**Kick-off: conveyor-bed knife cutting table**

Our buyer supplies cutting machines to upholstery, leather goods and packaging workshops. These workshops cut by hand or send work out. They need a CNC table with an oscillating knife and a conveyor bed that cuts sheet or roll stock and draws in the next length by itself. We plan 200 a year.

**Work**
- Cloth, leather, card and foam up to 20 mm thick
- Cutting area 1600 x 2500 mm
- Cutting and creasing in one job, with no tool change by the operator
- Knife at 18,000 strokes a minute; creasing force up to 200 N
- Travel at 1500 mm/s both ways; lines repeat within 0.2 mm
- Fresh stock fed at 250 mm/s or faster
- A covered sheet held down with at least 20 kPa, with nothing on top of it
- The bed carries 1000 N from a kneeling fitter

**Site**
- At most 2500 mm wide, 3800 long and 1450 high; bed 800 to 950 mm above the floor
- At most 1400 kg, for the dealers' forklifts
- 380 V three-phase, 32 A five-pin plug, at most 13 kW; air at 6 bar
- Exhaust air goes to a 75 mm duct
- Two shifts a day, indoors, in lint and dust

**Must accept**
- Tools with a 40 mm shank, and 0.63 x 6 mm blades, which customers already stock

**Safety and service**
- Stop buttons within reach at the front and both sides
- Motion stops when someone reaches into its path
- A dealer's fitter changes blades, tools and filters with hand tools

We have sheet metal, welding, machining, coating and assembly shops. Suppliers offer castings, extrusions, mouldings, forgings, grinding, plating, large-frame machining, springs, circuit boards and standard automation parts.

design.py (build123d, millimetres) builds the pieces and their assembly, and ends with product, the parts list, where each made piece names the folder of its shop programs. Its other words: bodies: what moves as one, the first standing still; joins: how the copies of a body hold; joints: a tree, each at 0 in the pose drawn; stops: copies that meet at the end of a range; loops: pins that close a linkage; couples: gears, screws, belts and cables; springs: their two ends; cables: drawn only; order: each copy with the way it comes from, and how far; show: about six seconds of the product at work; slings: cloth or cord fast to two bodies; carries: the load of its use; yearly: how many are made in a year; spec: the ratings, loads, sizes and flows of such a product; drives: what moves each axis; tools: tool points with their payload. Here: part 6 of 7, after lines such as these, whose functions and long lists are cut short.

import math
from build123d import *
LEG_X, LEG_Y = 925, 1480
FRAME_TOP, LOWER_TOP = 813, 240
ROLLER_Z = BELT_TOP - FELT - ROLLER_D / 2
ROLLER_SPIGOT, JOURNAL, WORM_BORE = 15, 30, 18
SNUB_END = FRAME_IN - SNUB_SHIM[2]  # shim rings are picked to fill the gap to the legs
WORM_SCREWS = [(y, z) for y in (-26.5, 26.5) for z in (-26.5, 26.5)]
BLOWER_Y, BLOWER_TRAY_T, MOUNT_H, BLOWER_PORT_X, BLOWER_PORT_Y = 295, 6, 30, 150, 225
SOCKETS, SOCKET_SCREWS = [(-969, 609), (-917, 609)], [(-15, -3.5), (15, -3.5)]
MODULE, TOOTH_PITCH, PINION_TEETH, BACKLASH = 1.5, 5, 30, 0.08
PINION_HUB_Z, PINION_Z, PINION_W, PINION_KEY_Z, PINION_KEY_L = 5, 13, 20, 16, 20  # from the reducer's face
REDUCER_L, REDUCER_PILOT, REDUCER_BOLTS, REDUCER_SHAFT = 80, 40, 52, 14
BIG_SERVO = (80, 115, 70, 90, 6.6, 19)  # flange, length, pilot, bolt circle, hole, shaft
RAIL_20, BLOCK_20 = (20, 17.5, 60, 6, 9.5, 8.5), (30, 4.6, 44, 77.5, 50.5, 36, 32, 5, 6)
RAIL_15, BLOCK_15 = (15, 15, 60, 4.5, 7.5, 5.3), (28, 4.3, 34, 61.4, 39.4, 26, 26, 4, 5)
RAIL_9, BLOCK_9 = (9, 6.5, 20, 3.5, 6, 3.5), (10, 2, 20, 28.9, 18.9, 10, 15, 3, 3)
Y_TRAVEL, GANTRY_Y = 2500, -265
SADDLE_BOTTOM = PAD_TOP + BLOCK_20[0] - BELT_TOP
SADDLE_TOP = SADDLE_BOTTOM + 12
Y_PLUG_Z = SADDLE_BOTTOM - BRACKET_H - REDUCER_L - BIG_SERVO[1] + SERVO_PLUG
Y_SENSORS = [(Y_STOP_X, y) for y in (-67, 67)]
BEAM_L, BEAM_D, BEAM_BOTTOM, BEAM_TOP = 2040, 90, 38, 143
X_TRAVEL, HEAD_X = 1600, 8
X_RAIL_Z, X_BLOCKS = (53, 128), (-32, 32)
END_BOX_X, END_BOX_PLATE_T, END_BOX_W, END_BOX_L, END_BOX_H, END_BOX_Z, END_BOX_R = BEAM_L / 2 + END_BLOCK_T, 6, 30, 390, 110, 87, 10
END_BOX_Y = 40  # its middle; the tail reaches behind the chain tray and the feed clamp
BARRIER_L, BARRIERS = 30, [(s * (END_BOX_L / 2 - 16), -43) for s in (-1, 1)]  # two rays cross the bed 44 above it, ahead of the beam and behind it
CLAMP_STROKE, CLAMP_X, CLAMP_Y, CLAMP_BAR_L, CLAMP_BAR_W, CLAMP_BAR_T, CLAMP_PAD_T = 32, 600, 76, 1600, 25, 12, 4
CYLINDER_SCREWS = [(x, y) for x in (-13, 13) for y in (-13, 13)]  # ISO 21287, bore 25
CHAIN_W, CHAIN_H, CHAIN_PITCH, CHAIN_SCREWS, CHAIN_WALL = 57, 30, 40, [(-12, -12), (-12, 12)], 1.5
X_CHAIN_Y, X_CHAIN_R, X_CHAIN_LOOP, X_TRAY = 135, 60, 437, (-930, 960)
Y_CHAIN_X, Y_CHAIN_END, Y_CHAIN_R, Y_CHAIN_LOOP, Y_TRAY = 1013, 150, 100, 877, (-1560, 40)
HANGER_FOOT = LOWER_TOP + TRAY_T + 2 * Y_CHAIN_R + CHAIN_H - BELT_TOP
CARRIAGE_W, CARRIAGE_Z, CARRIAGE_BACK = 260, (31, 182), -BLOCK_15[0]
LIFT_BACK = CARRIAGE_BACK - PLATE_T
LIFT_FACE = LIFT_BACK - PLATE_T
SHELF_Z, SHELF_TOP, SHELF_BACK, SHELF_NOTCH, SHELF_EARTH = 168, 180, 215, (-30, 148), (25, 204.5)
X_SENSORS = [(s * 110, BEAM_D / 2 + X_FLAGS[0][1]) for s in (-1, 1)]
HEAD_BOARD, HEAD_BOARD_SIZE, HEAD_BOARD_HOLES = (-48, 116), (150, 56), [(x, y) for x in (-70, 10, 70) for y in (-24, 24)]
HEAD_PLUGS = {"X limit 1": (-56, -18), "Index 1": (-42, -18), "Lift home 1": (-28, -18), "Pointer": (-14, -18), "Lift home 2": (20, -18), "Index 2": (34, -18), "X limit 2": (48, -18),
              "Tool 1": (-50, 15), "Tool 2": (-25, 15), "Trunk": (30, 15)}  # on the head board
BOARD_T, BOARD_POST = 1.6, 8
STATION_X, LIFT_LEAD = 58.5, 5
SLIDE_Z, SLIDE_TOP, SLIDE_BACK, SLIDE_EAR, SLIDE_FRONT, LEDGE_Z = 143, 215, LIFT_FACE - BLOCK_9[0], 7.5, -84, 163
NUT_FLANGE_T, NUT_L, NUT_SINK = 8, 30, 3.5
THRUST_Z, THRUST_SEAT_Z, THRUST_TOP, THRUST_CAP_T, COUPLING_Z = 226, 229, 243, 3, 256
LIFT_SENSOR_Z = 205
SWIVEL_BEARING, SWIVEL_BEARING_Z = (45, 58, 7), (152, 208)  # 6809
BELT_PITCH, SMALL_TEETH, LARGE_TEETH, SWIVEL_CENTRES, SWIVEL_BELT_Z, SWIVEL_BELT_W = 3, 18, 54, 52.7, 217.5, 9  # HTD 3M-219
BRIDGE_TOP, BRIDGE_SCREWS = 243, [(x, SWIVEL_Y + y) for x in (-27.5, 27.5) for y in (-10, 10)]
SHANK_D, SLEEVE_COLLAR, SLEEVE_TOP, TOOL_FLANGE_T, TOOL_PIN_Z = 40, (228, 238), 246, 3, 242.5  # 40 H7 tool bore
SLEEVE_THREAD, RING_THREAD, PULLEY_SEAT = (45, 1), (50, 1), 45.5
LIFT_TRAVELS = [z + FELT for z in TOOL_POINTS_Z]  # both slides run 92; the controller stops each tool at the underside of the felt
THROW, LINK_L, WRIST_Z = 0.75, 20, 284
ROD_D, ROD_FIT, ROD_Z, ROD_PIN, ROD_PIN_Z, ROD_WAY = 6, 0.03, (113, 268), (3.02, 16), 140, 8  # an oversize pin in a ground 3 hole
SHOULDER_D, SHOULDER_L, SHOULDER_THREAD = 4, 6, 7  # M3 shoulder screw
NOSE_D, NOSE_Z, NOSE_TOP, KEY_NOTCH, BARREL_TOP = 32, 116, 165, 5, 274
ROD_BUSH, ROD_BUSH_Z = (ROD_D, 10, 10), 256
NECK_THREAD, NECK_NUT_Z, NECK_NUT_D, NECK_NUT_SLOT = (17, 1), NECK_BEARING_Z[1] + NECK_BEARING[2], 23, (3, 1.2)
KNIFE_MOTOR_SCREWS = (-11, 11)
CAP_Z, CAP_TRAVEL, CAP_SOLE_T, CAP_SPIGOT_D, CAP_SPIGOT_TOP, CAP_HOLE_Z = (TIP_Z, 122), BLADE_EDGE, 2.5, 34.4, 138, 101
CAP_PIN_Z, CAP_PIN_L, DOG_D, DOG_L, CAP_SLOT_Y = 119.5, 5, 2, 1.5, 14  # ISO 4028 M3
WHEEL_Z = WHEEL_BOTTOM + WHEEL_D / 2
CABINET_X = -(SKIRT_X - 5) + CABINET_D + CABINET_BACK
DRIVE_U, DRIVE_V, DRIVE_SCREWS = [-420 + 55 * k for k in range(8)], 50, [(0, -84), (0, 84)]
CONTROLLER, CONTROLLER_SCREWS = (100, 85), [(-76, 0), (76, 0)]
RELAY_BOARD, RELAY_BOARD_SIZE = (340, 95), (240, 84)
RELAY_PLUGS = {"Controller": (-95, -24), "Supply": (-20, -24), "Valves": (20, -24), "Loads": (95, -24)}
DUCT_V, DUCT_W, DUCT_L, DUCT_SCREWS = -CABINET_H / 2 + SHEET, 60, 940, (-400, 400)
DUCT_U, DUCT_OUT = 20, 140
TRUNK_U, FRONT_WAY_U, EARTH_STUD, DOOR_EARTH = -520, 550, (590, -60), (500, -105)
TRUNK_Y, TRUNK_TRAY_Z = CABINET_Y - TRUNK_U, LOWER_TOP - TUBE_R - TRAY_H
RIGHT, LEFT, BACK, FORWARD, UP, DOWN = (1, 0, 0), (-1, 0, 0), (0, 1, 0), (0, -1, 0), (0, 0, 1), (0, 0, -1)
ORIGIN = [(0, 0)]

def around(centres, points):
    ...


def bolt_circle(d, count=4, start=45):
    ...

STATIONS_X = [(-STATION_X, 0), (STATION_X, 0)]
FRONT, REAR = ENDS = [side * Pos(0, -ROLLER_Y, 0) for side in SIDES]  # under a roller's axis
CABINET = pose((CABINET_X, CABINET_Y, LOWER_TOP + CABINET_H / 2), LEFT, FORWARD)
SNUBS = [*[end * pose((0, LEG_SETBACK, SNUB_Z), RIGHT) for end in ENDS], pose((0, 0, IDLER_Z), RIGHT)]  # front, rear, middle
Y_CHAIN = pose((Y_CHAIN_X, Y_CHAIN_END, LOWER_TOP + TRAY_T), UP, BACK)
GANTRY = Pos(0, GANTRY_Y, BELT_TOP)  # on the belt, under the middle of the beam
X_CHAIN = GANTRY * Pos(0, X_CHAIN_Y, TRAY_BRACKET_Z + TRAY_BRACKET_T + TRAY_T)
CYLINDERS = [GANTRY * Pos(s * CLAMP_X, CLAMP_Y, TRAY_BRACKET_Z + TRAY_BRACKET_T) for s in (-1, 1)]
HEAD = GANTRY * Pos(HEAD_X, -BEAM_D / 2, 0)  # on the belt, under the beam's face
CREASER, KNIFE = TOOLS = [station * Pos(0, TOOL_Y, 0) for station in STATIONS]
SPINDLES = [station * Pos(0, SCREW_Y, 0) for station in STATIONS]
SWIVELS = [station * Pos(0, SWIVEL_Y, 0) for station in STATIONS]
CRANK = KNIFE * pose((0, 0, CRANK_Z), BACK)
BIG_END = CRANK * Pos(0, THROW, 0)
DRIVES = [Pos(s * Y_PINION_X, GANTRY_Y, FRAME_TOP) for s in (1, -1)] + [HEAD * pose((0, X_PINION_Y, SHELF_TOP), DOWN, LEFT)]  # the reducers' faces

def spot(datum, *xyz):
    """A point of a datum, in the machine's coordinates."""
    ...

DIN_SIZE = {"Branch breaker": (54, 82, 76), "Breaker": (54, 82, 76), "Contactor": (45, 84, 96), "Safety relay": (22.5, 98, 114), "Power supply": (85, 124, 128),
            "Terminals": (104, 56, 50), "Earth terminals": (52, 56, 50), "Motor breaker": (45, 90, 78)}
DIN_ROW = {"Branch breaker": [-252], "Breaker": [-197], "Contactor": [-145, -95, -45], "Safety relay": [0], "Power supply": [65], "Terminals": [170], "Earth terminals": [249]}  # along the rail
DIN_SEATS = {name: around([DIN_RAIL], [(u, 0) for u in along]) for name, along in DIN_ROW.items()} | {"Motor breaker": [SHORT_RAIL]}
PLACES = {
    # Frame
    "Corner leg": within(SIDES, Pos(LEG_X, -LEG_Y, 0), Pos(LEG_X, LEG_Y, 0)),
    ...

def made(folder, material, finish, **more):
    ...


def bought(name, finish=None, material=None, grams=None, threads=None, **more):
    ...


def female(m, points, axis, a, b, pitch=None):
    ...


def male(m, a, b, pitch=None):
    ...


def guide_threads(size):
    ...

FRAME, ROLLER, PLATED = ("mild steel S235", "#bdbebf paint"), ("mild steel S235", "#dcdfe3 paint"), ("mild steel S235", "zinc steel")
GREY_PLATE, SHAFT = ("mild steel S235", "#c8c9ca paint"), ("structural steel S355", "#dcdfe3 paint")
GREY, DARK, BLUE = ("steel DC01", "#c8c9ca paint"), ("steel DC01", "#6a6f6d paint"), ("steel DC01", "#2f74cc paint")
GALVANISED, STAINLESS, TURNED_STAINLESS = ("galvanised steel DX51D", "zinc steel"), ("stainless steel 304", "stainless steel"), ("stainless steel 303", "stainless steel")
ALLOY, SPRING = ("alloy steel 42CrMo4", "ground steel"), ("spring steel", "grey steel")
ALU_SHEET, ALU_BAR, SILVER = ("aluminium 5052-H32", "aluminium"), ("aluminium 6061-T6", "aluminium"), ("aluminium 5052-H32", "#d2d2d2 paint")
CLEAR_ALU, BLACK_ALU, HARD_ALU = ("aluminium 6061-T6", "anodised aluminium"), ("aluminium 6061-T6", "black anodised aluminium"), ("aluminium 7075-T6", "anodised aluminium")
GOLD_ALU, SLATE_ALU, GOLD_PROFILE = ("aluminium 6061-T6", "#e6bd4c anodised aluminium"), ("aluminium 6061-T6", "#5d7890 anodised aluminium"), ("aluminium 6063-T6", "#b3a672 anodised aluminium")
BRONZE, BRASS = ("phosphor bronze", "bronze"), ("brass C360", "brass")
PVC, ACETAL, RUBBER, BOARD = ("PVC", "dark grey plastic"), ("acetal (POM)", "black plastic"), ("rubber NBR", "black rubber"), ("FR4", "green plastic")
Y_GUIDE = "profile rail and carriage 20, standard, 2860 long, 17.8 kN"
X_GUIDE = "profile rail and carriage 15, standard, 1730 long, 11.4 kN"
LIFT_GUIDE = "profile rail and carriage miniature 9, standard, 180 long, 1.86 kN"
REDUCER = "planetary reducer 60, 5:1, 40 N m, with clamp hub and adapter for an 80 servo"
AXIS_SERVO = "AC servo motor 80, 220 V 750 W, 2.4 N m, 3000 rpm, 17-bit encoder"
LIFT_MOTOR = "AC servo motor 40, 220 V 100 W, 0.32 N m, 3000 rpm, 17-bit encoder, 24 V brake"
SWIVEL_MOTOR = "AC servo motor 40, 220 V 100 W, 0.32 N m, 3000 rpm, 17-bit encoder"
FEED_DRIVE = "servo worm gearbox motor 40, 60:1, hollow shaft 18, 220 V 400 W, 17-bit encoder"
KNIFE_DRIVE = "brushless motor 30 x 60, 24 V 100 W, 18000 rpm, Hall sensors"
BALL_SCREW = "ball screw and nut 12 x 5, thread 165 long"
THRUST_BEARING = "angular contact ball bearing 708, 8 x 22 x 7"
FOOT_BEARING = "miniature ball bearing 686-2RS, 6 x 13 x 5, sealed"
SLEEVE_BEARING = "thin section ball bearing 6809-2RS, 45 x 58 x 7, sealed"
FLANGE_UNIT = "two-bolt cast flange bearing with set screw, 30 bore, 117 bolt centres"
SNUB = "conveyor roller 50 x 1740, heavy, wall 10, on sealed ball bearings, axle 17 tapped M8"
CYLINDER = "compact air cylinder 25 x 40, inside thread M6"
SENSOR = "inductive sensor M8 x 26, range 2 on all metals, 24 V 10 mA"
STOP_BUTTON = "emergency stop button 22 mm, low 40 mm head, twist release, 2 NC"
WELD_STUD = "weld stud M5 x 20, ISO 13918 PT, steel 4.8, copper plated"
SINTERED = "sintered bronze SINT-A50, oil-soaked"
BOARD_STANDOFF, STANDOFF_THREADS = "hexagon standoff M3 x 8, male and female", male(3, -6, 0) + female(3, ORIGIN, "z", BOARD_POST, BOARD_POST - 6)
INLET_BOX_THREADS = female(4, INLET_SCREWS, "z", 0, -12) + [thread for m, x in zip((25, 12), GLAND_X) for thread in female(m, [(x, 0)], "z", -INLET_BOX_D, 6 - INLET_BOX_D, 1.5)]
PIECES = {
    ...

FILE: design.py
    "Blower mount": bought("rubber buffer mount 40 x 30 M8, two tapped holes", "black rubber", "rubber", 75, female(8, ORIGIN, "z", 0, 12) + female(8, ORIGIN, "z", MOUNT_H, MOUNT_H - 12)),
    "Blower screw": bought("ISO4762 M8x16"),
    "Air unit": bought("valve island, five 5/2 solenoid valves 24 V 2.5 W, with filter regulator 6 bar and safety dump valve 24 V", "aluminium", "aluminium", 1500),
    "Air unit screw": bought("ISO4762 M5x12"),
    # Conveyor
    "Roller tube": made("roller_tube", *ROLLER),
    "Roller end": made("roller_end", *ROLLER),
    "Drive shaft": made("drive_shaft", *SHAFT),
    "Stub shaft": made("stub_shaft", *ROLLER),
    "Flange unit": bought(FLANGE_UNIT, "green paint", "cast iron", 790),
    "Flange insert": bought(FLANGE_UNIT, "bright steel", "bearing steel", 140, female(6, [(0, 35.2)], "y", 19.85, JOURNAL / 2)),
    "Insert screw": bought("ISO4026 M6x6"),
    "Flange washer": bought("ISO7089 M12"),
    "Flange bolt": bought("ISO4017 M12x40"),
    "Flange nut washer": bought("ISO7089 M12"),
    "Flange nut": bought("ISO4032 M12"),
    "Jack screw": bought("ISO4017 M10x80"),
    "Jack nut": bought("ISO4032 M10"),
    "Snub axle": bought(SNUB, "zinc steel", "steel", 3150, female(8, ORIGIN, "z", SNUB_END, SNUB_END - 24) + female(8, ORIGIN, "z", -SNUB_END, 24 - SNUB_END)),
    "Snub shell": bought(SNUB, "zinc steel", "steel", 17200),
    "Snub shim": bought("shim ring 8 x 14 x 1, steel, DIN 988", "bright steel", "steel", 0.8),
    "Snub screw": bought("ISO4762 M8x25"),
    "Felt belt": bought("porous polyester felt conveyor belt 4 x 1700, spliced endless", "#5c5d5e felt", "felt", 26000, flexible=True),
    "Torque plate": made("torque_plate", *PLATED),
    "Feed gearbox": bought(FEED_DRIVE, "aluminium", "aluminium", 3100, female(6, WORM_SCREWS, "x", 0, 13)),
    "Feed output": bought(FEED_DRIVE, "bronze", "bronze", 650),
    "Feed key": bought("parallel key DIN 6885 A 6 x 6 x 40", "bright steel", "steel", 11),
    "Gearbox screw": bought("ISO7380 M6x16"),
    "Torque plate screw": bought("ISO4762 M5x12"),
    # Skirts, panels and housings
    "Front skirt": made("front_skirt", *GREY),
    "Socket plate": made("socket_plate", *GREY),
    "Blank plate": made("blank_plate", *GREY),
    "Rear skirt": made("rear_skirt", *GREY),
    "Filter hatch": made("filter_hatch", *BLUE),
    "Tray": made("tray", *DARK),
    "Tray cheek": made("tray_cheek", *DARK),
    "Side skirt": made("side_skirt", *GREY),
    "Cabinet skirt": made("cabinet_skirt", *GREY),
    "Seam screw": bought("ISO7380 M5x8"),
    "Side door": made("side_door", *BLUE),
    "Cabinet door": made("cabinet_door", *BLUE),
    "Door seal": bought("self-adhesive EPDM foam sealing strip 16 x 3", "black rubber", "foam", 20),
    "Door nut": bought("CLINCH M5"),
    "Door screw": bought("ISO7380 M5x8"),
    "Left panel": made("left_panel", *BLUE),
    "Right panel": made("right_panel", *BLUE),
    "Centre panel": made("centre_panel", *BLUE),
    "Panel stud": bought(WELD_STUD, "copper", "steel", 3, male(5, 1, 20)),
    "Panel spacer": bought("spacer sleeve 7 x 12 x 8", "black steel", "steel", 5),
    "Panel washer": bought("ISO7089 M5"),
    "Panel nut": bought("ISO4032 M5"),
    "Corner spacer": made("corner_spacer", *ALU_BAR),
    "Corner screw": bought("ISO7380 M5x30"),
    "Left housing": made("left_housing", *BLUE),
    "Right housing": made("right_housing", *BLUE),
    "Rear housing": made("rear_housing", *BLUE),
    "Inner cheek": made("inner_cheek", *BLUE),
    "Outer cheek": made("outer_cheek", *BLUE),
    "Rear inner cheek": made("rear_inner_cheek", *BLUE),
    "Rear outer cheek": made("rear_outer_cheek", *BLUE),
    "Housing screw": bought("ISO7380 M5x8"),
    "Side plate": made("side_plate", *STAINLESS),
    "Side plate screw": bought("ISO7380 M5x12"),
    "Left hand side cover": made("left_hand_side_cover", *GREY),
    "Right hand side cover": made("right_hand_side_cover", *GREY),
    "Side cover cap": made("side_cover_cap", *BLUE),
    "Side cover spacer": bought("spacer sleeve 5.3 x 12 x 12", "black steel", "steel", 8.5),
    "Upper cover spacer": made("upper_cover_spacer", *ALU_BAR),
    "Side cover screw": bought("ISO7380 M5x25"),
    # Y axis
    "Y rail": bought(Y_GUIDE, "ground steel", "bearing steel", 6320),
    "Y rail screw": bought("ISO4762 M5x20"),
    "Y block": bought(Y_GUIDE, "ground steel", "bearing steel", 300, guide_threads(BLOCK_20)),
    "Y rack": bought("helical rack, module 1.5, 19.53 degrees right hand, 24 x 22 x 2700", "blackened steel", "steel", 10200),
    "Y rack screw": bought("ISO4762 M5x25"),
    "End stop": made("end_stop", *BLACK_ALU),
    "Buffer": bought("rubber stop buffer 15 x 8 on a steel plate, stud M4 x 10", "black rubber", "rubber", 5, male(4, -10, 0)),
    "Stop screw": bought("ISO4762 M6x14"),
    "Limit flag": made("limit_flag", *PLATED),
    "Flag screw": bought("ISO4762 M4x14"),
    "Saddle": made("saddle", *CLEAR_ALU, threads=female(8, Y_SENSORS, "z", SADDLE_TOP, SADDLE_BOTTOM, 1)),
    "Saddle screw": bought("ISO4762 M5x12"),
    "Upright": made("upright", *BLACK_ALU),
    "Upright foot screw": bought("ISO4762 M6x20"),
    "Upright head screw": bought("ISO4762 M6x20"),
    "Beam seat": made("beam_seat", *BLACK_ALU),
    "Beam screw": bought("ISO4762 M6x16"),
    "Beam dowel": bought("ISO2338 8x20"),
    "Support cover": made("support_cover", *GREY),
    "Support cover screw": bought("ISO7380 M4x8"),
    "Drive bracket": made("drive_bracket", *CLEAR_ALU),
    "Drive bracket washer": bought("ISO7089 M6"),
    "Drive bracket screw": bought("ISO4762 M6x55"),
    "Y sensor": bought(SENSOR, "nickel", "brass", 7, male(8, 0, 26, 1)),
    "Y sensor nut": bought("ISO4035 M8x1", "black steel"),
    # Rack drives: Y right, Y left, X
    "Reducer case": bought(REDUCER, "aluminium", "steel", 850,
                           female(5, bolt_circle(REDUCER_BOLTS), "z", 0, -12) + female(6, bolt_circle(BIG_SERVO[3]), "z", -REDUCER_L, 15 - REDUCER_L)),
    "Reducer output": bought(REDUCER, "bright steel", "steel", 230, female(5, ORIGIN, "z", PINION_Z + PINION_W - 5.5, PINION_Z + 1.5)),
    "Reducer input": bought(REDUCER, "bright steel", "steel", 170),
    "Reducer screw": bought("ISO4762 M5x16"),
    "Axis servo": bought(AXIS_SERVO, "black paint", "aluminium", 1800),
    "Axis rotor": bought(AXIS_SERVO, "bright steel", "steel", 700),
    "Axis servo screw": bought("ISO4762 M6x20"),
    "Pinion": bought("helical pinion, module 1.5, 30 teeth, 19.53 degrees left hand, with hub, hardened and ground", "grey steel", "steel", 275),
    "Pinion key": bought("parallel key DIN 6885 A 5 x 5 x 20", "bright steel", "steel", 4),
    "Pinion washer": made("pinion_washer", *PLATED),
    "Pinion screw": bought("ISO10642 M5x16"),
    # Beam
    "Beam": made("beam", *GOLD_PROFILE),
    "X rail": bought(X_GUIDE, "ground steel", "bearing steel", 2500),
    "X rail screw": bought("ISO4762 M4x16"),
    "X rack": bought("helical rack, module 1.5, 19.53 degrees right hand, 24 x 22 x 1930", "blackened steel", "steel", 7300),
    "X rack screw": bought("ISO4762 M5x25"),
    "End block": made("end_block", *CLEAR_ALU),
    "End box plate": made("end_box_plate", *GREY_PLATE, threads=female(12, around([(END_BOX_Y, 0)], BARRIERS), "x", 0, END_BOX_PLATE_T, 1)),
    "End box band": made("end_box_band", *GREY),
    "End box screw": bought("ISO4762 M6x55"),
    "Lid post": bought("hexagon standoff M4 x 30, male and female", "nickel", "brass", 10, male(4, -6, 0) + female(4, ORIGIN, "z", END_BOX_W, END_BOX_W - 8)),
    "End box lid": made("end_box_lid", *GREY),
    "End box lid screw": bought("ISO7380 M4x8"),
    "Terminal strip": bought("terminal strip, 16 ways, 1 mm2", "green plastic", "PA6", 30),
    "Strip screw": bought("ISO4762 M3x10"),
    "Cable hood": made("cable_hood", *GREY),
    "Beam spacer": bought("spacer sleeve 7 x 12 x 8", "black steel", "steel", 5),
    "Hood screw": bought("ISO7380 M5x20"),
    "Tray bracket": made("tray_bracket", *GREY_PLATE),
    "Tray bracket screw": bought("ISO7380 M6x12"),
    "X chain tray": made("x_chain_tray", *GREY),
    "Chain hanger": made("chain_hanger", *PLATED),
    "Hanger screw": bought("ISO4762 M5x20"),
    "X chain": bought("energy chain 24 x 54, radius 60", "black plastic", "PA6", 850, flexible=True),  # 0.8 kg a metre
    "Y chain": bought("energy chain 24 x 54, radius 100", "black plastic", "PA6", 1400, flexible=True),
    "X chain screw": bought("ISO7380 M4x12"),
    "Y chain screw": bought("ISO7380 M4x8"),
    "Chain nut": bought("ISO4032 M4"),
    # Feed clamp
    "Clamp cylinder": bought(CYLINDER, "aluminium", "aluminium", 230, female(5, CYLINDER_SCREWS, "z", 0, 11)),
    "Clamp rod": bought(CYLINDER, "stainless steel", "stainless steel", 55, female(6, ORIGIN, "z", -10, 2)),
    "Cylinder screw": bought("ISO7380 M5x12"),
    "Clamp bar": made("clamp_bar", *ALU_BAR),
    "Clamp pad": made("clamp_pad", *RUBBER),
    "Clamp bar screw": bought("ISO10642 M6x20"),
    # Carriage
    "X block": bought(X_GUIDE, "ground steel", "bearing steel", 180, guide_threads(BLOCK_15)),
    "Carriage plate": made("carriage_plate", *BLACK_ALU),
    "Carriage screw": bought("ISO4762 M4x10"),
    "Carriage shelf": made("carriage_shelf", *BLACK_ALU, threads=female(8, X_SENSORS, "z", SHELF_TOP, SHELF_Z, 1)),
    "Shelf screw": bought("ISO4762 M5x16"),
    "X drive plate": made("x_drive_plate", *BLACK_ALU),
    "Pinion guard": made("pinion_guard", *BLACK_ALU),
    "Drive plate washer": bought("ISO7089 M5"),
    "Pinion guard screw": bought("ISO4762 M5x35"),
    "X sensor": bought(SENSOR, "nickel", "brass", 7, male(8, 0, 26, 1)),
    "X sensor nut": bought("ISO4035 M8x1", "black steel"),
    "Lift plate": made("lift_plate", *CLEAR_ALU, threads=female(8, around(STATIONS_X, [(0, LIFT_SENSOR_Z)]), "y", LIFT_FACE, LIFT_BACK, 1)),
    "Lift plate screw": bought("ISO4762 M6x16", "black steel"),
    "Lift plate dowel": bought("ISO2338 5x16"),
    "Motor plate": made("motor_plate", *CLEAR_ALU),
    "Motor plate screw": bought("ISO4762 M4x20"),
    "Pointer clamp": made("pointer_clamp", *CLEAR_ALU),
    "Pointer": bought("red cross laser module 12 x 41, 24 V 1 mW", "#d8232f paint", "aluminium", 15),
    "Pointer set screw": bought("ISO4026 M3x5"),
    "Pointer screw": bought("ISO4762 M3x12"),
    "Head board": made("head_board", *BOARD),
    "Head board post": bought(BOARD_STANDOFF, "brass", "brass", 2, STANDOFF_THREADS),
    "Head board screw": bought("ISO7380 M3x6"),
    "Head post": made("head_post", *ALU_BAR),
    "Head post screw": bought("ISO4762 M5x20"),
    "Head cover": made("head_cover", *SILVER),
    "Lift cover": made("lift_cover", *SILVER),
    "Head lid": made("head_lid", *SILVER),
    "Head cover screw": bought("ISO7380 M4x8"),
    "Lid thumb screw": bought("low knurled thumb screw M5 x 10, head 17", "black steel", "steel", 10, male(5, -10, 0)),
    "Tool socket": bought("GX16 panel socket, 4 pins, 24 V 5 A", "nickel", "zinc", 9, male(16, -9, 0, 1) + male(16, 2, 8, 1)),
    "Tool socket nut": bought("panel nut M16 x 1", "nickel", "brass", 2.8, female(16, ORIGIN, "z", 0, 3, 1)),
    "Socket cap": bought("GX16 dust cap", "nickel", "zinc", 5, female(16, ORIGIN, "z", 2, 8, 1)),
    "Tool plug": bought("GX16 cable plug, 4 pins, keyed, 24 V 5 A", "nickel", "zinc", 16, female(16, ORIGIN, "z", 2, 8, 1)),
    # Tool stations: left, right
    "Lift rail": bought(LIFT_GUIDE, "ground steel", "bearing steel", 68),
    "Lift rail screw": bought("ISO4762 M3x10"),
    "Lift block": bought(LIFT_GUIDE, "ground steel", "bearing steel", 16, guide_threads(BLOCK_9)),
    "Lift slide": made("lift_slide", *CLEAR_ALU),
    "Slide screw": bought("ISO4762 M3x10"),
    "Ball screw": bought(BALL_SCREW, "bright steel", "bearing steel", 150, male(12, 61, THRUST_Z, LIFT_LEAD) + male(8, THRUST_TOP - 2, COUPLING_Z - 1, 1)),
    "Ball nut": bought(BALL_SCREW, "grey steel", "bearing steel", 125, female(12, ORIGIN, "z", -NUT_L, NUT_FLANGE_T, LIFT_LEAD)),
    "Ball nut screw": bought("ISO4762 M3x10"),
    "Thrust block": made("thrust_block", *CLEAR_ALU),
    "Thrust block screw": bought("ISO4762 M5x20"),
    "Thrust bearing outer ring": bought(THRUST_BEARING, "bright steel", "bearing steel", 8),
    "Thrust bearing inner ring": bought(THRUST_BEARING, "bright steel", "bearing steel", 4),
    "Thrust cap": made("thrust_cap", *PLATED),
    "Thrust cap screw": bought("ISO7380 M3x8"),
    "Screw lock nut": bought("self-locking bearing nut M8 x 1", "black steel", "steel", 5, female(8, ORIGIN, "z", 0, 6, 1)),
    "Screw foot": made("screw_foot", *CLEAR_ALU),
    "Screw foot screw": bought("ISO4762 M3x12"),
    "Foot bearing outer ring": bought(FOOT_BEARING, "bright steel", "bearing steel", 1.8),
    "Foot bearing inner ring": bought(FOOT_BEARING, "bright steel", "bearing steel", 0.9),
    "Coupling": bought("disc coupling 19 x 24 with clamp hubs, bores 6 and 8", "aluminium", "aluminium", 14),
    "Lift servo": bought(LIFT_MOTOR, "black paint", "aluminium", 520),
    "Lift rotor": bought(LIFT_MOTOR, "bright steel", "steel", 130),
    "Lift servo screw": bought("ISO4762 M4x14"),
    "Lift sensor": bought(SENSOR, "nickel", "brass", 7, male(8, 0, 26, 1)),
    "Lift sensor nut": bought("ISO4035 M8x1", "black steel"),
    "Spring mast": made("spring_mast", *ALU_BAR),
    "Mast screw": bought("ISO4762 M4x20"),
    "Lift spring": made("lift_spring", *SPRING),
    "Spring anchor": bought("spring anchor post M4 x 11", "black steel", "steel", 3, male(4, -8, 0)),
    "Tool holder": made("tool_holder", *CLEAR_ALU),
    "Holder screw": bought("ISO4762 M6x25"),
    "Swivel bearing outer ring": bought(SLEEVE_BEARING, "bright steel", "bearing steel", 24),
    "Swivel bearing inner ring": bought(SLEEVE_BEARING, "bright steel", "bearing steel", 16),
    "Sleeve": made("sleeve", *TURNED_STAINLESS, threads=male(SLEEVE_THREAD[0], SLIDE_Z + 1, SWIVEL_BEARING_Z[0] + 1, SLEEVE_THREAD[1]) + male(RING_THREAD[0], SLEEVE_COLLAR[1] + 2, SLEEVE_TOP, RING_THREAD[1])),
    "Sleeve nut": made("sleeve_nut", *BRASS, threads=female(SLEEVE_THREAD[0], ORIGIN, "z", 0, 7.5, SLEEVE_THREAD[1])),
    "Ring nut": made("ring_nut", *BLACK_ALU, threads=female(RING_THREAD[0], ORIGIN, "z", SLEEVE_COLLAR[1] + 2, SLEEVE_TOP + 0.5, RING_THREAD[1])),
    "Sleeve pulley": bought("timing pulley HTD 3M, 54 teeth, 9 mm belt, bore 45.5", "aluminium", "aluminium", 14),
    "Swivel belt": bought("timing belt HTD 3M, 9 wide, endless, 219 long, 73 teeth", "black rubber", "rubber", 5, flexible=True),
    "Motor pulley": bought("timing pulley HTD 3M, 18 teeth, 9 mm belt, bore 8", "aluminium", "aluminium", 7, female(3, [(0, SWIVEL_BELT_W + 4.5)], "y", -8, -4)),
    "Pulley screw": bought("ISO4026 M3x4"),
    "Belt guard": made("belt_guard", *ACETAL),
    "Guard screw": bought("ISO10642 M3x20"),
    "Motor bridge": made("motor_bridge", *BLACK_ALU),
    "Bridge screw": bought("ISO4762 M4x30"),
    "Swivel servo": bought(SWIVEL_MOTOR, "black paint", "aluminium", 350),
    "Swivel rotor": bought(SWIVEL_MOTOR, "bright steel", "steel", 100),
    "Swivel servo screw": bought("ISO4762 M4x12"),
    "Left index bracket": made("left_index_bracket", *SILVER),
    "Right index bracket": made("right_index_bracket", *SILVER),
    "Index bracket screw": bought("ISO7380 M3x6"),
    "Index sensor": bought(SENSOR, "nickel", "brass", 7, male(8, 0, 26, 1)),
    "Index sensor nut": bought("ISO4035 M8x1", "black steel"),
    "Stay rod": bought("hardened and ground shaft 5 h6, 100 long", "ground steel", "hardened steel, 60 HRC", 15),
    "Tool pin": bought("parallel grooved pin DIN 1473, 3 x 10", "bright steel", "steel", 0.6),
    # Oscillating knife
    "Knife barrel": made("knife_barrel", *HARD_ALU, threads=male(NECK_THREAD[0], NECK_NUT_Z - 1, BARREL_TOP, NECK_THREAD[1])),
    "Rod bush": bought("sintered bronze bush 6 x 10 x 10", "bronze", SINTERED, 3.3),
    "Nose bush": made("nose_bush", *BRONZE),
    "Nose bush screw": bought("ISO4026 M4x6"),
    "Blade rod": made("blade_rod", *ALLOY),
    "Rod pin": bought("oversize dowel pin 3.02 x 16, hardened and ground", "ground steel", "hardened steel, 60 HRC", 0.9),
    "Blade collar": made("blade_collar", *TURNED_STAINLESS),
    "Blade": bought("carbide oscillating blade 0.63 x 6 x 35, edge 25, ground", "grey steel", "tungsten carbide", 1.3),
    "Blade screw": bought("ISO4026 M3x5"),
    "Crosshead": made("crosshead", *BRONZE),
    "Disc spring": bought("disc spring DIN 2093 A, 8 x 4.2 x 0.4, 210 N", "grey steel", "spring steel 51CrV4", 0.11, flexible=True),
    "Swivel screw": bought("shoulder screw 4 x 6, M3, 12.9", "blackened steel", "alloy steel 12.9", 1.7, male(3, -SHOULDER_THREAD, 0)),
    "Wrist pin": bought("hardened dowel pin 4 m6 x 14, steel, ISO 8734", "ground steel", "hardened steel, 60 HRC", 1.4),
    "Link": made("link", "aluminium 7075-T6", "aluminium"),
    "Wrist bush": bought("sintered bronze bush 4 x 8 x 6", "bronze", SINTERED, 1.5),
    "Crank bearing outer ring": bought("BEARING 6900"),
    "Crank bearing inner ring": bought("BEARING 6900"),
    "Outboard bearing outer ring": bought("BEARING 626"),
    "Outboard bearing inner ring": bought("BEARING 626"),
    "Eccentric": made("eccentric", *ALLOY),
    "Eccentric screw": bought("ISO4026 M3x10"),
    "Knife motor": bought(KNIFE_DRIVE, "black paint", "steel", 180, female(3, [(x, 0) for x in KNIFE_MOTOR_SCREWS], "z", 0, -6.5)),
    "Knife rotor": bought(KNIFE_DRIVE, "bright steel", "steel", 55),
    "Knife motor screw": bought("ISO10642 M3x12"),
    "Motor flange": made("motor_flange", *GOLD_ALU),
    "Motor flange screw": bought("ISO4762 M3x12"),
    "Neck collar": made("neck_collar", *BLACK_ALU),
    "Neck bearing outer ring": bought("BEARING 6803"),
    "Neck bearing inner ring": bought("BEARING 6803"),
    "Neck nut": made("neck_nut", *BRASS, threads=female(NECK_THREAD[0], ORIGIN, "z", NECK_NUT_Z, BARREL_TOP, NECK_THREAD[1])),
    "Crank case": made("crank_case", *GOLD_ALU),
    "Bearing plug": made("bearing_plug", *BRASS),
    "Case screw": bought("ISO4026 M4x4"),
    "Oil plug": bought("ISO7380 M4x6"),
    "Stay fork": made("stay_fork", *ACETAL),
    "Stay fork screw": bought("ISO4762 M3x12"),
    "Driver box": made("driver_box", *CLEAR_ALU),
    "Driver box screw": bought("ISO4762 M4x12"),
    "Knife driver": bought("brushless motor driver module 24 V 5 A, potted", "black plastic", "epoxy", 40),
    "Driver lid": made("driver_lid", *SLATE_ALU),
    "Driver lid screw": bought("ISO10642 M3x10"),
    "Lead bush": bought("push-in grommet for a 7 hole and a 3 mm lead", "black rubber", "rubber EPDM", 0.2),
    "Knife gland": bought("cable gland M12 x 1.5, short, for 6 mm cable", "black plastic", "PA6", 4, male(12, -10, 0, 1.5)),
    "Presser cap": made("presser_cap", *HARD_ALU),
    "Cap pin": bought("set screw with dog point M3 x 5, ISO 4028", "black steel", "steel", 0.2, male(3, DOG_L - CAP_PIN_L, 0)),
    "Presser spring": made("presser_spring", *STAINLESS),
    # Creasing tool
    "Creaser body": made("creaser_body", *HARD_ALU),
    "Creaser fork": made("creaser_fork", *TURNED_STAINLESS),
    "Fork set screw": bought("ISO4026 M8x8", "black steel"),
    "Creasing wheel": made("creasing_wheel", *BLACK_ALU),
    "Wheel bush": bought("sintered bronze bush 6 x 10 x 10", "bronze", SINTERED, 3.3),
    "Wheel axle": made("wheel_axle", *ALLOY),
    "Draw bar": bought("ROD M8x160"),
    "Creaser knob": made("creaser_knob", *CLEAR_ALU),
    # Controls
    "Stop button": bought(STOP_BUTTON, "red plastic", "PA6", 35, male(22, -14, 0, 1)),
    "Stop mushroom": bought(STOP_BUTTON, "#d9423f plastic", "PA6", 12),
    "Stop button nut": bought("panel nut M22 x 1", "nickel", "brass", 4, female(22, ORIGIN, "z", 0, 3, 1)),
    "Light barrier": bought("through-beam safety light barrier M12 x 30, range 4 m, 24 V 30 mA, emitter or receiver of a pair", "nickel", "brass", 18, male(12, 0, 14, 1)),
    "Light barrier nut": bought("panel nut M12 x 1", "nickel", "brass", 4, female(12, ORIGIN, "z", 0, 4, 1)),
    "Reset button": bought("push button 22 mm, momentary, 1 NO, 24 V 3 A", "#4a4a4a plastic", "ABS", 30, male(22, -14, 0, 1)),
    "Reset button nut": bought("panel nut M22 x 1", "nickel", "brass", 4, female(22, ORIGIN, "z", 0, 3, 1)),
    "Push button": bought("metal push button 22 mm, 1 NO, 24 V 3 A", "stainless steel", "stainless steel", 30, male(22, -14, 0, 1)),
    "Push button nut": bought("panel nut M22 x 1", "nickel", "brass", 4, female(22, ORIGIN, "z", 0, 3, 1)),
    "Keypad": bought("self-adhesive operator keypad 192 x 68, 24 V 50 mA", "white plastic", "PC", 70),

    "Data socket": bought("RJ45 panel coupler, screws 30 apart", "black plastic", "ABS", 15, female(3, SOCKET_SCREWS, "y", 0, 8)),
    "Socket screw": bought("ISO7380 M3x8", "black steel"),
    "Main switch": bought("lockable rotary handle for a 22 hole", "red plastic", "PA6", 60, male(22, -14, 0, 1)),
    "Main switch nut": bought("panel nut M22 x 1", "nickel", "brass", 4, female(22, ORIGIN, "z", 0, 3, 1)),
    "Switch block": bought("main switch, 3 poles, 380 V 40 A, with clamp collar", "black plastic", "PA6", 160),
    "Mains inlet": bought("CEE panel inlet plug, 5 pins, 380 V 32 A", "red plastic", "PA6", 210),
    "Inlet screw": bought("ISO7380 M4x16"),
    "Inlet box": bought("back box 84 x 84 x 60 for a CEE panel inlet, IP44, entries M25 and M12", "grey plastic", "PA6", 150, INLET_BOX_THREADS),
    "Mains gland": bought("cable gland M25 x 1.5 with strain relief, for 16 mm cable", "grey plastic", "PA6", 16, male(25, -10, 0, 1.5)),
    "Earth gland": bought("cable gland M12 x 1.5, short, for 5 mm cable", "grey plastic", "PA6", 4, male(12, -10, 0, 1.5)),
    "Cable clip": bought("nylon P-clip 16 mm, 12 wide, M5, black", "black plastic", "PA6", 1.64),
    "Cable clip screw": bought("ISO7380 M5x10"),
    "Air inlet": bought("bulkhead push-in fitting M16 x 1, for 8 mm tube", "nickel", "brass", 25, male(16, -10, 0, 1)),
    "Air inlet nut": bought("panel nut M16 x 1", "nickel", "brass", 2.8, female(16, ORIGIN, "z", 0, 3, 1)),
    # Cabinet
    "Cabinet": made("cabinet", *GREY),
    "Cabinet end": made("cabinet_end", *GREY),
    "Cabinet grommet": bought("oblong push-in cable grommet 120 x 40", "black rubber", "rubber EPDM", 6),
    "Entry foam": bought("slit foam cable entry insert 117 x 37 x 10, self-adhesive rim", "dark grey rubber", "foam", 4),
    "Cabinet seal": bought("self-adhesive EPDM foam sealing strip 16 x 5", "black rubber", "foam", 36),
    "Cabinet bolt": bought("ISO4017 M5x10"),
    "Backplate stud": bought(WELD_STUD, "copper", "steel", 3, male(5, 1, 20)),
    "Backplate spacer": bought("spacer sleeve 7 x 12 x 8", "black steel", "steel", 5),
    "Earth stud": bought(WELD_STUD, "copper", "steel", 3, male(5, 1, 20)),
    "Earth washer": bought("toothed lock washer DIN 6798 A 5.3", "zinc steel", "spring steel", 0.3),
    "Earth nut": bought("ISO4032 M5"),
    "Bond washer": bought("toothed lock washer DIN 6798 A 5.3", "zinc steel", "spring steel", 0.3),
    "Earth screw": bought("ISO7380 M5x8"),
    "Backplate": made("backplate", *GALVANISED),
    "Backplate nut": bought("ISO4032 M5"),
    "Axis drive": bought("servo drive 220 V 750 W, 5.1 A, 15 A peak, safe torque off, braking resistor and dynamic brake", "white plastic", "PC", 1300),
    "Tool drive": bought("servo drive 220 V 100 W, 1.2 A, 3.6 A peak, safe torque off", "white plastic", "PC", 900),
    "Feed drive": bought("servo drive 220 V 400 W, 2.8 A, 8.4 A peak, safe torque off", "white plastic", "PC", 1000),
    "Controller": bought("motion controller, 8 axes, Ethernet, 24 V 0.5 A", "dark grey paint", "steel", 700),
    "Drive screw": bought("ISO7380 M4x8"),
    "Relay board": made("relay_board", *BOARD),
    "Relay board post": bought(BOARD_STANDOFF, "brass", "brass", 2, STANDOFF_THREADS),
    "Relay board screw": bought("ISO7380 M3x6"),
    "Mounting rail": bought("top hat rail EN 60715 35 x 7.5 x 560", "zinc steel", "steel", 190),
    "Short mounting rail": bought("top hat rail EN 60715 35 x 7.5 x 80", "zinc steel", "steel", 27),
    "Mounting rail screw": bought("ISO7380 M4x6"),
    "Breaker": bought("circuit breaker, 3 poles, 380 V D32, rail clip", "white plastic", "PA6", 360),
    "Branch breaker": bought("circuit breaker, 3 poles, 380 V C16, rail clip", "white plastic", "PA6", 340),
    "Motor breaker": bought("motor-protective circuit breaker, 3 poles, 380 V, overload 16 to 20 A, phase-loss trip, rail clip", "grey plastic", "PA6", 300),
    "Contactor": bought("contactor, 3 poles, 380 V 25 A, coil 24 V, rail clip", "grey plastic", "PA6", 530),
    "Safety relay": bought("configurable safety relay, two channels, monitored reset, contactor feedback, instant and delayed outputs, 24 V, rail clip", "yellow plastic", "PA6", 200),
    "Power supply": bought("power supply 220 V to 24 V 20 A 480 W, fused, rail clip", "aluminium", "aluminium", 1500),
    "Terminals": bought("terminal block group 6 mm2 with fuse terminals, rail clip", "grey plastic", "PA6", 260),
    "Earth terminals": bought("earth terminal block group 6 mm2, rail clip", "green plastic", "PA6", 150),
    "Wiring duct": bought("slotted wiring duct 60 x 60 x 940", "light grey plastic", "PVC", 380),
    "Duct screw": bought("ISO7380 M4x8"),
    "Duct nut": bought("ISO4032 M4"),
    "Fan": bought("fan 120 x 25, 24 V 4 W, with plug", "black plastic", "PBT", 160),
    "Fan filter": bought("vent filter 120 x 120 with exchangeable G3 mat, IP54", "black plastic", "ABS", 60),
    "Fan screw": bought("ISO7380 M4x35"),
    "Vent screw": bought("ISO7380 M4x12"),
    "Fan nut": bought("ISO4032 M4"),
}

# ---------------------------------------------------------------- Bodies, joins and joints


def every(*names):
    return [f"{name}-{k + 1}" for name in names for k in range(len(PLACES[name]))]


def share(which, count, *names):
    """The copies that belong to one of several like units, or to some of them."""
    chosen = which if isinstance(which, tuple) else (which,)
    return [copy for name in names for k, copy in enumerate(every(name)) if k * count // len(PLACES[name]) in chosen]


def some(name, *numbers):
    return [f"{name}-{n}" for n in numbers]


BODIES = {
    "frame": [],
    "front roller": [*share(0, 2, "Roller tube", "Roller end", "Flange insert", "Insert screw"), *every("Drive shaft", "Feed output", "Feed key"), *share(0, 3,
        "Stub shaft")],
    "rear roller": [*share(1, 2, "Roller tube", "Roller end", "Flange insert", "Insert screw"), *share((1, 2), 3, "Stub shaft")],
    "front snub": [*share(0, 3, "Snub shell")],
    "rear snub": [*share(1, 3, "Snub shell")],
    "middle snub": [*share(2, 3, "Snub shell")],
    "gantry": [*every("Y block", "Saddle", "Saddle screw", "Upright", "Upright foot screw", "Upright head screw", "Beam seat", "Beam screw", "Beam dowel",
        "Support cover", "Support cover screw", "Drive bracket", "Drive bracket washer", "Drive bracket screw", "Y sensor", "Y sensor nut", "Beam", "X rail",
        "X rail screw", "X rack", "X rack screw", "End block", "End box plate", "End box band", "End box screw", "Lid post", "End box lid", "End box lid screw",
        "Terminal strip", "Strip screw", "Cable hood", "Beam spacer", "Hood screw", "Tray bracket", "Tray bracket screw", "X chain tray", "Chain hanger",
        "Hanger screw", "X chain", "Clamp cylinder", "Cylinder screw", "Light barrier", "Light barrier nut", "Reset button", "Reset button nut"),
        *share(2, 3, "End stop", "Buffer", "Stop screw", "Limit flag", "Flag screw"),
        *share((0, 1), 3, "Reducer case", "Reducer screw", "Axis servo", "Axis servo screw"), *share(0, 2, "X chain screw"), *share(1, 2, "Y chain screw", "Chain nut"),
        *share((1, 2, 3, 4), 5, "Stop button", "Stop mushroom", "Stop button nut"), *share(1, 4, "Bond washer", "Earth screw")],
    "carriage": [*share(2, 3, "Reducer case", "Reducer screw", "Axis servo", "Axis servo screw"), *share(2, 4, "Bond washer", "Earth screw"), *share(1, 2, "X chain screw"),
        *every("X block", "Carriage plate", "Carriage screw", "Carriage shelf", "Shelf screw", "X drive plate", "Pinion guard", "Drive plate washer", "Pinion guard screw", "X sensor", "X sensor nut",
        "Lift plate", "Lift plate screw", "Lift plate dowel", "Motor plate", "Motor plate screw", "Pointer clamp", "Pointer", "Pointer set screw", "Pointer screw",
        "Head board", "Head board post", "Head board screw", "Head post", "Head post screw", "Head cover", "Lift cover", "Head lid", "Head cover screw",
        "Lid thumb screw", "Tool socket", "Tool socket nut", "Socket cap", "Tool plug", "Lift rail", "Lift rail screw", "Thrust block", "Thrust block screw",
        "Thrust bearing outer ring", "Thrust cap", "Thrust cap screw", "Screw foot", "Screw foot screw", "Foot bearing outer ring", "Lift servo", "Lift servo screw",
        "Lift sensor", "Lift sensor nut", "Spring mast", "Mast screw", "Lift spring"), *share((2, 3), 4, "Spring anchor")],
    "right pinion": [*share(0, 3, "Reducer output", "Pinion", "Pinion key", "Pinion washer", "Pinion screw")],
    "left pinion": [*share(1, 3, "Reducer output", "Pinion", "Pinion key", "Pinion washer", "Pinion screw")],
    "x pinion": [*share(2, 3, "Reducer output", "Pinion", "Pinion key", "Pinion washer", "Pinion screw")],
    "right y rotor": [*share(0, 3, "Reducer input", "Axis rotor")],
    "left y rotor": [*share(1, 3, "Reducer input", "Axis rotor")],
    "x rotor": [*share(2, 3, "Reducer input", "Axis rotor")],
    "clamp bar": [*every("Clamp rod", "Clamp bar", "Clamp pad", "Clamp bar screw")],
    "left slide": [*share(0, 4, "Spring anchor"), *share(0, 2, "Lift block", "Lift slide", "Slide screw", "Ball nut", "Ball nut screw", "Tool holder", "Holder screw",
        "Swivel bearing outer ring", "Swivel belt", "Belt guard", "Guard screw", "Motor bridge", "Bridge screw", "Swivel servo", "Swivel servo screw",
        "Index bracket screw", "Index sensor", "Index sensor nut", "Stay rod"), *every("Left index bracket")],
    "right slide": [*share(1, 4, "Spring anchor"), *share(1, 2, "Lift block", "Lift slide", "Slide screw", "Ball nut", "Ball nut screw", "Tool holder", "Holder screw",
        "Swivel bearing outer ring", "Swivel belt", "Belt guard", "Guard screw", "Motor bridge", "Bridge screw", "Swivel servo", "Swivel servo screw",
        "Index bracket screw", "Index sensor", "Index sensor nut", "Stay rod"), *every("Right index bracket", "Outboard bearing outer ring", "Knife motor",
        "Knife motor screw", "Motor flange", "Motor flange screw", "Neck collar", "Neck bearing outer ring", "Crank case", "Bearing plug", "Case screw", "Oil plug", "Stay fork", "Stay fork screw",
        "Driver box", "Driver box screw", "Knife driver", "Driver lid", "Driver lid screw", "Lead bush", "Knife gland")],
    "left screw": [*share(0, 2, "Ball screw", "Thrust bearing inner ring", "Screw lock nut", "Foot bearing inner ring", "Coupling", "Lift rotor")],
    "right screw": [*share(1, 2, "Ball screw", "Thrust bearing inner ring", "Screw lock nut", "Foot bearing inner ring", "Coupling", "Lift rotor")],
    "left sleeve": [*share(0, 2, "Swivel bearing inner ring", "Sleeve", "Sleeve nut", "Ring nut", "Sleeve pulley", "Tool pin"), *every("Creaser body", "Creaser fork",
        "Fork set screw", "Wheel axle", "Draw bar", "Creaser knob")],
    "right sleeve": [*share(1, 2, "Swivel bearing inner ring", "Sleeve", "Sleeve nut", "Ring nut", "Sleeve pulley", "Tool pin"), *every("Knife barrel", "Rod bush",
        "Nose bush", "Nose bush screw", "Neck bearing inner ring", "Neck nut", "Presser spring")],
    "left swivel rotor": [*share(0, 2, "Motor pulley", "Pulley screw", "Swivel rotor")],
    "right swivel rotor": [*share(1, 2, "Motor pulley", "Pulley screw", "Swivel rotor")],
    "blade rod": [*every("Blade rod", "Rod pin", "Blade collar", "Blade", "Blade screw", "Disc spring", "Swivel screw")],
    "crosshead": [*every("Crosshead", "Wrist pin")],
    "link": [*every("Link", "Wrist bush", "Crank bearing outer ring")],
    "crank": [*every("Crank bearing inner ring", "Outboard bearing inner ring", "Eccentric", "Eccentric screw", "Knife rotor")],
    "presser cap": [*every("Presser cap", "Cap pin")],
    "creasing wheel": [*every("Creasing wheel", "Wheel bush")],
}


def joined(how, many, few):
    """Joins copies in equal runs, each run to one of the few."""
    many, few = (every(x) if isinstance(x, str) else x for x in (many, few))
    return [[copy, few[k * len(few) // len(many)], how] for k, copy in enumerate(many)]


RIGHT_LEGS, LEFT_LEGS = ["Corner leg-1", "Middle leg-1", "Corner leg-2"], ["Corner leg-4", "Middle leg-2", "Corner leg-3"]  # front to rear
ROLLER_LEGS = some("Corner leg", 1, 4, 3, 2)
HOUSINGS = every("Right housing", "Left housing", "Rear housing")
INNER_CHEEKS, OUTER_CHEEKS = every("Inner cheek", "Rear inner cheek"), every("Outer cheek", "Rear outer cheek")
SIDE_COVERS = [f"{hand} hand side cover-{n}" for n in (1, 2) for hand in ("Left", "Right")]
END_SKIRTS, SIDE_SKIRTS = every("Front skirt", "Rear skirt"), every("Side skirt", "Cabinet skirt")
PANELS = ["Left panel-1", "Right panel-1", "Centre panel-1", "Left panel-2", "Right panel-2"]
ELBOWS = [every("Elbow")[k::3] for k in range(3)]  # under the deck, at the side, at the valve
BEARING_SEATS = [("Thrust", "Thrust block", "Ball screw"), ("Foot", "Screw foot", "Ball screw"), ("Swivel", "Tool holder", "Sleeve"), ("Neck", "Neck collar", "Knife barrel"),
                 ("Crank", "Link", "Eccentric"), ("Outboard", "Crank case", "Eccentric")]

JOINS = [
    # MAG welds of the frame
    *[join for tube in ("Upper side tube", "Lower side tube") for leg in ("Corner leg", "Middle leg") for join in joined("weld", tube, leg)],
    *[join for cross, side in (("Deck bearer", "Upper side tube"), ("Lower cross tube", "Lower side tube")) for legs, a, b in ((RIGHT_LEGS, 1, 2), (LEFT_LEGS, 4, 3))
      for join in joined("weld", cross, [legs[0], f"{side}-{a}", legs[1], f"{side}-{b}", legs[2]])],
    *joined("weld", some("Upper side tube", 2, 4, 1, 3), every("Rail pad", "Mirrored rail pad")), *joined("weld", "Rail pad", "Middle leg"), *joined("weld", "Mirrored rail pad", "Middle leg"),
    *joined("weld", "Foot plate", RIGHT_LEGS + LEFT_LEGS), *joined("weld", every("Bearing plate", "Tension plate"), ROLLER_LEGS),
    *joined("weld", "Jack lug", "Tension plate"), *joined("weld", "Skirt post", some("Corner leg", 4, 1, 2, 3)),
    *joined("weld", "Outrigger", ["Lower side tube-1", "Middle leg-1", "Lower side tube-2", "Lower side tube-3", "Middle leg-2", "Lower side tube-4", "Lower side tube-1"]),
    *joined("weld", "Stanchion", every("Outrigger")[:6]), *joined("weld", some("Outrigger", 1, 2, 7), "Y chain tray"), *joined("weld", some("Lower cross tube", 3, 4), "Blower tray"),
    *joined("weld", some("Lower side tube", 1, 4), "Trunk tray"), *joined("weld", "Roller end", "Roller tube"), *joined("weld", every("Drive shaft", "Stub shaft"), "Roller end"),
    # TIG seams and stud welds of the sheet metal
    *joined("weld", "Tray", END_SKIRTS), *joined("weld", "Tray cheek", "Tray"), *joined("weld", INNER_CHEEKS, HOUSINGS), *joined("weld", OUTER_CHEEKS, HOUSINGS),
    *joined("weld", "Side cover cap", SIDE_COVERS), *joined("weld", "End box band", "End box plate"), *joined("weld", "Tray bracket", "X chain tray"),
    *joined("weld", every("Head cover", "Lift cover"), "Head lid"), *joined("weld", "Lift cover", "Head cover"), *joined("weld", "Cabinet end", "Cabinet"),
    *[["Cabinet-1", stud, "weld"] for stud in [*every("Backplate stud"), "Earth stud-1"]], ["Cabinet skirt-1", "Earth stud-2", "weld"], ["Cabinet door-1", "Earth stud-3", "weld"],
    ["Rear skirt-1", "Earth stud-4", "weld"], *[[panel, stud, "weld"] for k, panel in enumerate(PANELS) for stud in share(k, len(PANELS), "Panel stud")],
    *joined("weld", every("Blank plate", "Socket plate"), "Front skirt"), *joined("weld", every("Blank plate", "Socket plate"), share(0, 2, "Tray cheek")),
    # Epoxy in the deck boxes, solvent cement in the pipes, adhesive backs
    *[join for core in ("Deck cross bar", "Deck side bar", "Deck rib") for sheet in ("Deck floor", "Deck skin") for join in joined("glue", core, sheet)],
    *joined("glue", "Deck flange", "Deck floor"), *joined("glue", "Deck flange", ELBOWS[0]), *joined("glue", "Cross pipe", ELBOWS[0]), *joined("glue", "Cross pipe", ELBOWS[1]),
    *joined("glue", "Drop pipe", ELBOWS[1]), *joined("glue", "Drop pipe", ELBOWS[2]), *joined("glue", "Zone valve", ELBOWS[2]), *joined("glue", "Zone valve", "Tee"),
    *joined("glue", every("Manifold pipe", "Tail pipe"), "Tee"), *joined("glue", every("Relief valve", "Manifold pipe"), "Tee"), *joined("glue", "Filter pipe", "Filter"),
    *joined("glue", "Clamp pad", "Clamp bar"), *joined("glue", "Keypad", "Right housing"), *joined("glue", "Knife driver", "Driver box"),
    *joined("glue", every("Door seal", "Cabinet seal"), "Cabinet skirt"), *joined("glue", "Entry foam", "Cabinet grommet"),
    # Pins and the bearing plug in undersize holes; the pulleys on a knurl
    *joined("press", "Beam dowel", "Beam seat"), *joined("press", "Lift plate dowel", "Carriage plate"), *joined("press", "Stay rod", "Tool holder"), *joined("press", "Rod pin", "Blade rod"),
    *joined("press", "Wrist pin", "Crosshead"), *joined("press", "Wheel axle", "Creaser fork"), *joined("press", "Sleeve pulley", "Sleeve"), *joined("press", "Bearing plug", "Crank case"),
    # The ribbed plug, clinch nuts, grooved pins and sintered bushes are sold oversize, and drawn as fitted
    ["Tube plug-1", "Outrigger-7", "press"],
    *joined("press", "Door nut", [*SIDE_SKIRTS, "Cabinet skirt-1", "Rear skirt-1"]), *joined("press", "Tool pin", every("Creaser body", "Knife barrel")),
    *joined("press", "Wheel bush", "Creasing wheel"), *joined("press", "Rod bush", "Knife barrel"), *joined("press", "Wrist bush", "Link"),
    # Bearing rings have transition fits, M7 and k5, and shoulders, caps and nuts locate them; the journals are drawn at their nominal size
    *[join for name, housing, shaft in BEARING_SEATS for join in joined("press", f"{name} bearing outer ring", housing) + joined("press", f"{name} bearing inner ring", shaft)],
    *joined("press", "Cabinet grommet", "Cabinet"), *joined("press", "Lead bush", "Driver box"),  # a lip snaps behind the wall
    # Bought clamp hubs, collars and hose cuffs; the screws that draw them shut are left out
    *joined("clamp", "Reducer input", "Axis rotor"), *joined("clamp", "Coupling", "Ball screw"), *joined("clamp", "Coupling", "Lift rotor"), *joined("clamp", "Switch block", "Main switch"),
    ["Suction hose-1", "Tail pipe-1", "clamp"], ["Suction hose-1", "Filter pipe-1", "clamp"],
    *joined("clamp", every("Hose clip", "Silencer", "Exhaust outlet"), "Exhaust hose"),
    *joined("clamp", every(*DIN_ROW), "Mounting rail"), *joined("clamp", "Motor breaker", "Short mounting rail"),
]


def joint(name, kind, base, moves, at, axis, span=None, **more):
    return {"name": name, "type": kind, "on": base, "moves": moves, "at": at, "axis": axis, **({"range": span} if span else {}), **more}


RACK_DRIVES = [("right pinion", "right y rotor", "gantry", "Y", "Y rack-1", 1), ("left pinion", "left y rotor", "gantry", "Y", "Y rack-2", -1), ("x pinion", "x rotor", "carriage", "X", "X rack-1", 1)]
HANDS = ("left", "right")

JOINTS = [
    joint("Y", "slide", "frame", "gantry", spot(GANTRY, LEG_X, 0, SADDLE_BOTTOM), BACK, [-Y_TRAVEL / 2 - GANTRY_Y, Y_TRAVEL / 2 - GANTRY_Y]),
    joint("X", "slide", "gantry", "carriage", spot(HEAD, 0, CARRIAGE_BACK, X_RAIL_Z[1]), RIGHT, [-X_TRAVEL / 2 - HEAD_X, X_TRAVEL / 2 - HEAD_X]),
    *[joint(body, "hinge", base, body, spot(drive), UP) for drive, (pinion, rotor, base, *_) in zip(DRIVES, RACK_DRIVES) for body in (pinion, rotor)],
    *[each for k, hand in enumerate(HANDS) for each in (
        joint(f"Z{k + 1}", "slide", "carriage", f"{hand} slide", spot(SPINDLES[k], 0, 0, SLIDE_Z), UP, [-LIFT_TRAVELS[k], 0]),
        joint(f"{hand} screw", "hinge", "carriage", f"{hand} screw", spot(SPINDLES[k], 0, 0, THRUST_Z), UP),
        joint(f"C{k + 1}", "hinge", f"{hand} slide", f"{hand} sleeve", spot(TOOLS[k], 0, 0, SLIDE_TOP), UP),
        joint(f"{hand} swivel rotor", "hinge", f"{hand} slide", f"{hand} swivel rotor", spot(SWIVELS[k], 0, 0, BRIDGE_TOP), UP))],
    joint("oscillation", "hinge", "right slide", "crank", spot(CRANK), BACK),
    joint("big end", "hinge", "crank", "link", spot(BIG_END), BACK),
    joint("stroke", "slide", "right sleeve", "blade rod", spot(KNIFE, 0, 0, ROD_BUSH_Z), UP, [0, 2 * THROW]),
    joint("rod swivel", "hinge", "blade rod", "crosshead", spot(KNIFE, 0, 0, ROD_Z[1]), UP),
    joint("presser", "slide", "right sleeve", "presser cap", spot(KNIFE, 0, 0, CAP_PIN_Z), UP, [0, CAP_TRAVEL]),
    joint("creasing wheel", "hinge", "left sleeve", "creasing wheel", spot(CREASER, 0, 0, WHEEL_Z), RIGHT),
    joint("clamp", "slide", "gantry", "clamp bar", spot(CYLINDERS[1]), DOWN, [0, CLAMP_STROKE]),
    joint("feed", "hinge", "frame", "front roller", spot(FRONT, 0, 0, ROLLER_Z), RIGHT),
    joint("rear roller", "hinge", "frame", "rear roller", spot(REAR, 0, 0, ROLLER_Z), RIGHT),
    *[joint(body, "hinge", "frame", body, spot(snub), RIGHT) for snub, body in zip(SNUBS, ("front snub", "rear snub", "middle snub"))],
]

COUPLES = [
    *[each for n, (pinion, rotor, _, axis, rack, sense) in enumerate(RACK_DRIVES, 1) for each in (
        {"follows": pinion, "drive": axis, "ratio": sense * 360 / (PINION_TEETH * TOOTH_PITCH), "between": [f"Pinion-{n}", rack]},
        {"follows": rotor, "drive": pinion, "ratio": 5, "between": [f"Reducer input-{n}", f"Reducer output-{n}"], "unit": True})],
    *[each for n, hand in enumerate(HANDS, 1) for each in (
        {"follows": f"{hand} screw", "drive": f"Z{n}", "ratio": -360 / LIFT_LEAD, "between": [f"Ball screw-{n}", f"Ball nut-{n}"], "unit": True},
        {"follows": f"{hand} swivel rotor", "drive": f"C{n}", "between": [f"Motor pulley-{n}", f"Sleeve pulley-{n}"], "belt": f"Swivel belt-{n}"})],
    *[{"follows": roller, "drive": "feed", "between": [copy, "Roller tube-1"], "belt": "Felt belt-1"} for roller, copy in (("rear roller", "Roller tube-2"), ("front snub", "Snub shell-1"), ("rear snub", "Snub shell-2"))],
    {"follows": "middle snub", "drive": "feed", "between": ["Snub shell-3", "Roller tube-1"], "belt": "Felt belt-1", "crossed": True},  # it runs on the belt's outer face, and so turns the other way
]

# ---------------------------------------------------------------- Cables

def run(body, datum, *points):
    """Corners of a cable's way on one body; a fourth number is the radius of that bend."""
    return [(body, Vector(spot(datum, *p[:3])), *p[3:]) for p in points]


def in_frame(*points):
    return run("frame", Location(), *points)


def in_cabinet(*points):
    return run("frame", CABINET, *points)


def on_gantry(*points):
    return run("gantry", GANTRY, *points)


def in_head(*points):
    return run("carriage", HEAD, *points)


def bends(way):
    legs = [(b[1] - a[1]).normalized() for a, b in zip(way, way[1:])]
    return zip(way, legs[:1] + legs, legs + legs[-1:])


def lane(bundle, *offset):
    """The way of one cable in a bundle, which starts so far off the bundle's middle."""
    off, way = Vector(offset), []
    for (body, at, *radius), a, b in bends(bundle):
        mitre = (a + b).normalized()
        inward = off.dot(mitre) / a.dot(mitre)
        way.append((body, at + off - a * inward, *[r - inward for r in radius]))
        off -= mitre * (2 * off.dot(mitre))
    return way


def cable(d, way, finish="black rubber"):
    through = []
    for (body, at, *radius), a, b in bends(way):
        setback = (radius or [CABLE_BEND * d])[0] * math.tan(math.radians(a.get_angle(b) / 2))
        for place, direction in ((at - a * setback, a), (at + b * setback, b)):
            if not through or math.dist(tuple(place), through[-1][1]) > 0.1:
                through.append([body, [round(c, 2) for c in place], [round(c, 4) for c in direction]])
    return {"d": d, "finish": finish, "through": through}


CABLE_BEND, DUCT_LEVEL, RISER_Y = 3.3, DUCT_V + 16, 135
SERVO_LEAD, SIGNAL_LEAD, BUS_LEAD, EARTH_WIRE, AIR_TUBE = "#e07820 rubber", "grey rubber", "blue rubber", "green rubber", "#3c8fd8 plastic"
Y_LOOP, X_LOOP = -Y_CHAIN_LOOP - Y_CHAIN_R, -X_CHAIN_LOOP - X_CHAIN_R
X_RUN_Z = SHELF_TOP + CHAIN_H / 2 - 2 * X_CHAIN_R
Y_BUNDLE = (in_cabinet((DUCT_U - DUCT_L / 2 - 8, DUCT_LEVEL, DUCT_OUT), (TRUNK_U, DUCT_LEVEL, DUCT_OUT, 42), (TRUNK_U, DUCT_LEVEL, -50))
            + in_frame((-700, TRUNK_Y, TRUNK_TRAY_Z + 11), (680, TRUNK_Y, TRUNK_TRAY_Z + 11), (755, TRUNK_Y, 257), (835, TRUNK_Y, 257, 50), (835, 260, 257, 50), (Y_CHAIN_X, 260, 257, 50))
            + run("frame", Y_CHAIN, (Y_LOOP, 0, CHAIN_H / 2, Y_CHAIN_R)) + run("gantry", Y_CHAIN, (Y_LOOP, 0, CHAIN_H / 2 + 2 * Y_CHAIN_R, Y_CHAIN_R))
            + on_gantry((Y_CHAIN_X, RISER_Y, HANGER_FOOT - CHAIN_H / 2, 35), (Y_CHAIN_X, RISER_Y, Y_PLUG_Z - 60), (Y_CHAIN_X, RISER_Y, SADDLE_BOTTOM)))
X_BUNDLE = (run("gantry", X_CHAIN, (X_TRAY[1] - 10, 0, CHAIN_H / 2), (X_LOOP, 0, CHAIN_H / 2, X_CHAIN_R))
            + run("carriage", X_CHAIN, (X_LOOP, 0, CHAIN_H / 2 + 2 * X_CHAIN_R, X_CHAIN_R), (HEAD_X, 0, CHAIN_H / 2 + 2 * X_CHAIN_R)))


def to_gantry(start, side, level):
    """From a plug in the cabinet down into the duct, across the frame, through the Y chain and up behind the right support."""
    return in_cabinet(*start, (start[-1][0], DUCT_LEVEL + level, DUCT_OUT + side)) + lane(Y_BUNDLE, -side, 0, level)[1:]


def to_head(start, side, level, track, x, z):
    """On through a track of the X chain, and up at x to the height z inside the head's cover."""
    y = BEAM_D / 2 + X_CHAIN_Y + track
    return to_gantry(start, side, level) + on_gantry((Y_CHAIN_X + side, X_CHAIN_Y + track, X_RUN_Z)) + lane(X_BUNDLE, 0, track, 0) + in_head((x, y, X_RUN_Z + 2 * X_CHAIN_R), (x, y, z))


def to_front(start, k):
    """Along the duct, and out through the cabinet's back near its front end."""
    u, w = FRONT_WAY_U + 9 * k - 20, DUCT_OUT + 7 * k - 21
    return in_cabinet(*start, (start[-1][0], DUCT_LEVEL + 18, w), (u, DUCT_LEVEL + 18, w), (u, DUCT_LEVEL + 18, 9 * k - 110))


def to_right_housing(start, k):
    y = -LEG_Y + 90 - 9 * k
    return to_front(start, k) + in_frame((CABINET_X + 110 - 9 * k, y, LOWER_TOP + 5), (1007 + 12 * k, y, LOWER_TOP + 45), (1007 + 12 * k, y, 600))


def drive_plug(k):
    return [(DRIVE_U[k] - 8, DRIVE_V - 69, 166), (DRIVE_U[k] - 8, -60, 166)]


def controller_plug(u):
    return [(CONTROLLER[0] + u, CONTROLLER[1] - 45, 52), (CONTROLLER[0] + u, CONTROLLER[1] - 45, DUCT_OUT)]


def relay_plug(name, out):
    u, v = around([RELAY_BOARD], [RELAY_PLUGS[name]])[0]
    return [(u, v, BOARD_POST + BOARD_T), (u, v, out)]


def terminal(name, row_side, out, n=0, along=0, sunk=5):
    """A screw terminal in the upper or lower row of a device on the rail, and the corner in front of it."""
    _, high, deep = DIN_SIZE[name]
    u, v = around(DIN_SEATS[name], [(along, row_side * 0.39 * high)])[n]
    return [(u, v, 0.7 * deep - sunk), (u, v, out)]


def jumper(d, a, b, finish="black rubber"):
    return cable(d, in_cabinet(*a, *b[::-1]), finish)


def head_plug(name, z):
    x, y = around([HEAD_BOARD], [HEAD_PLUGS[name]])[0]
    return in_head((x, y, z), (x, y, SHELF_TOP + BOARD_POST + BOARD_T))
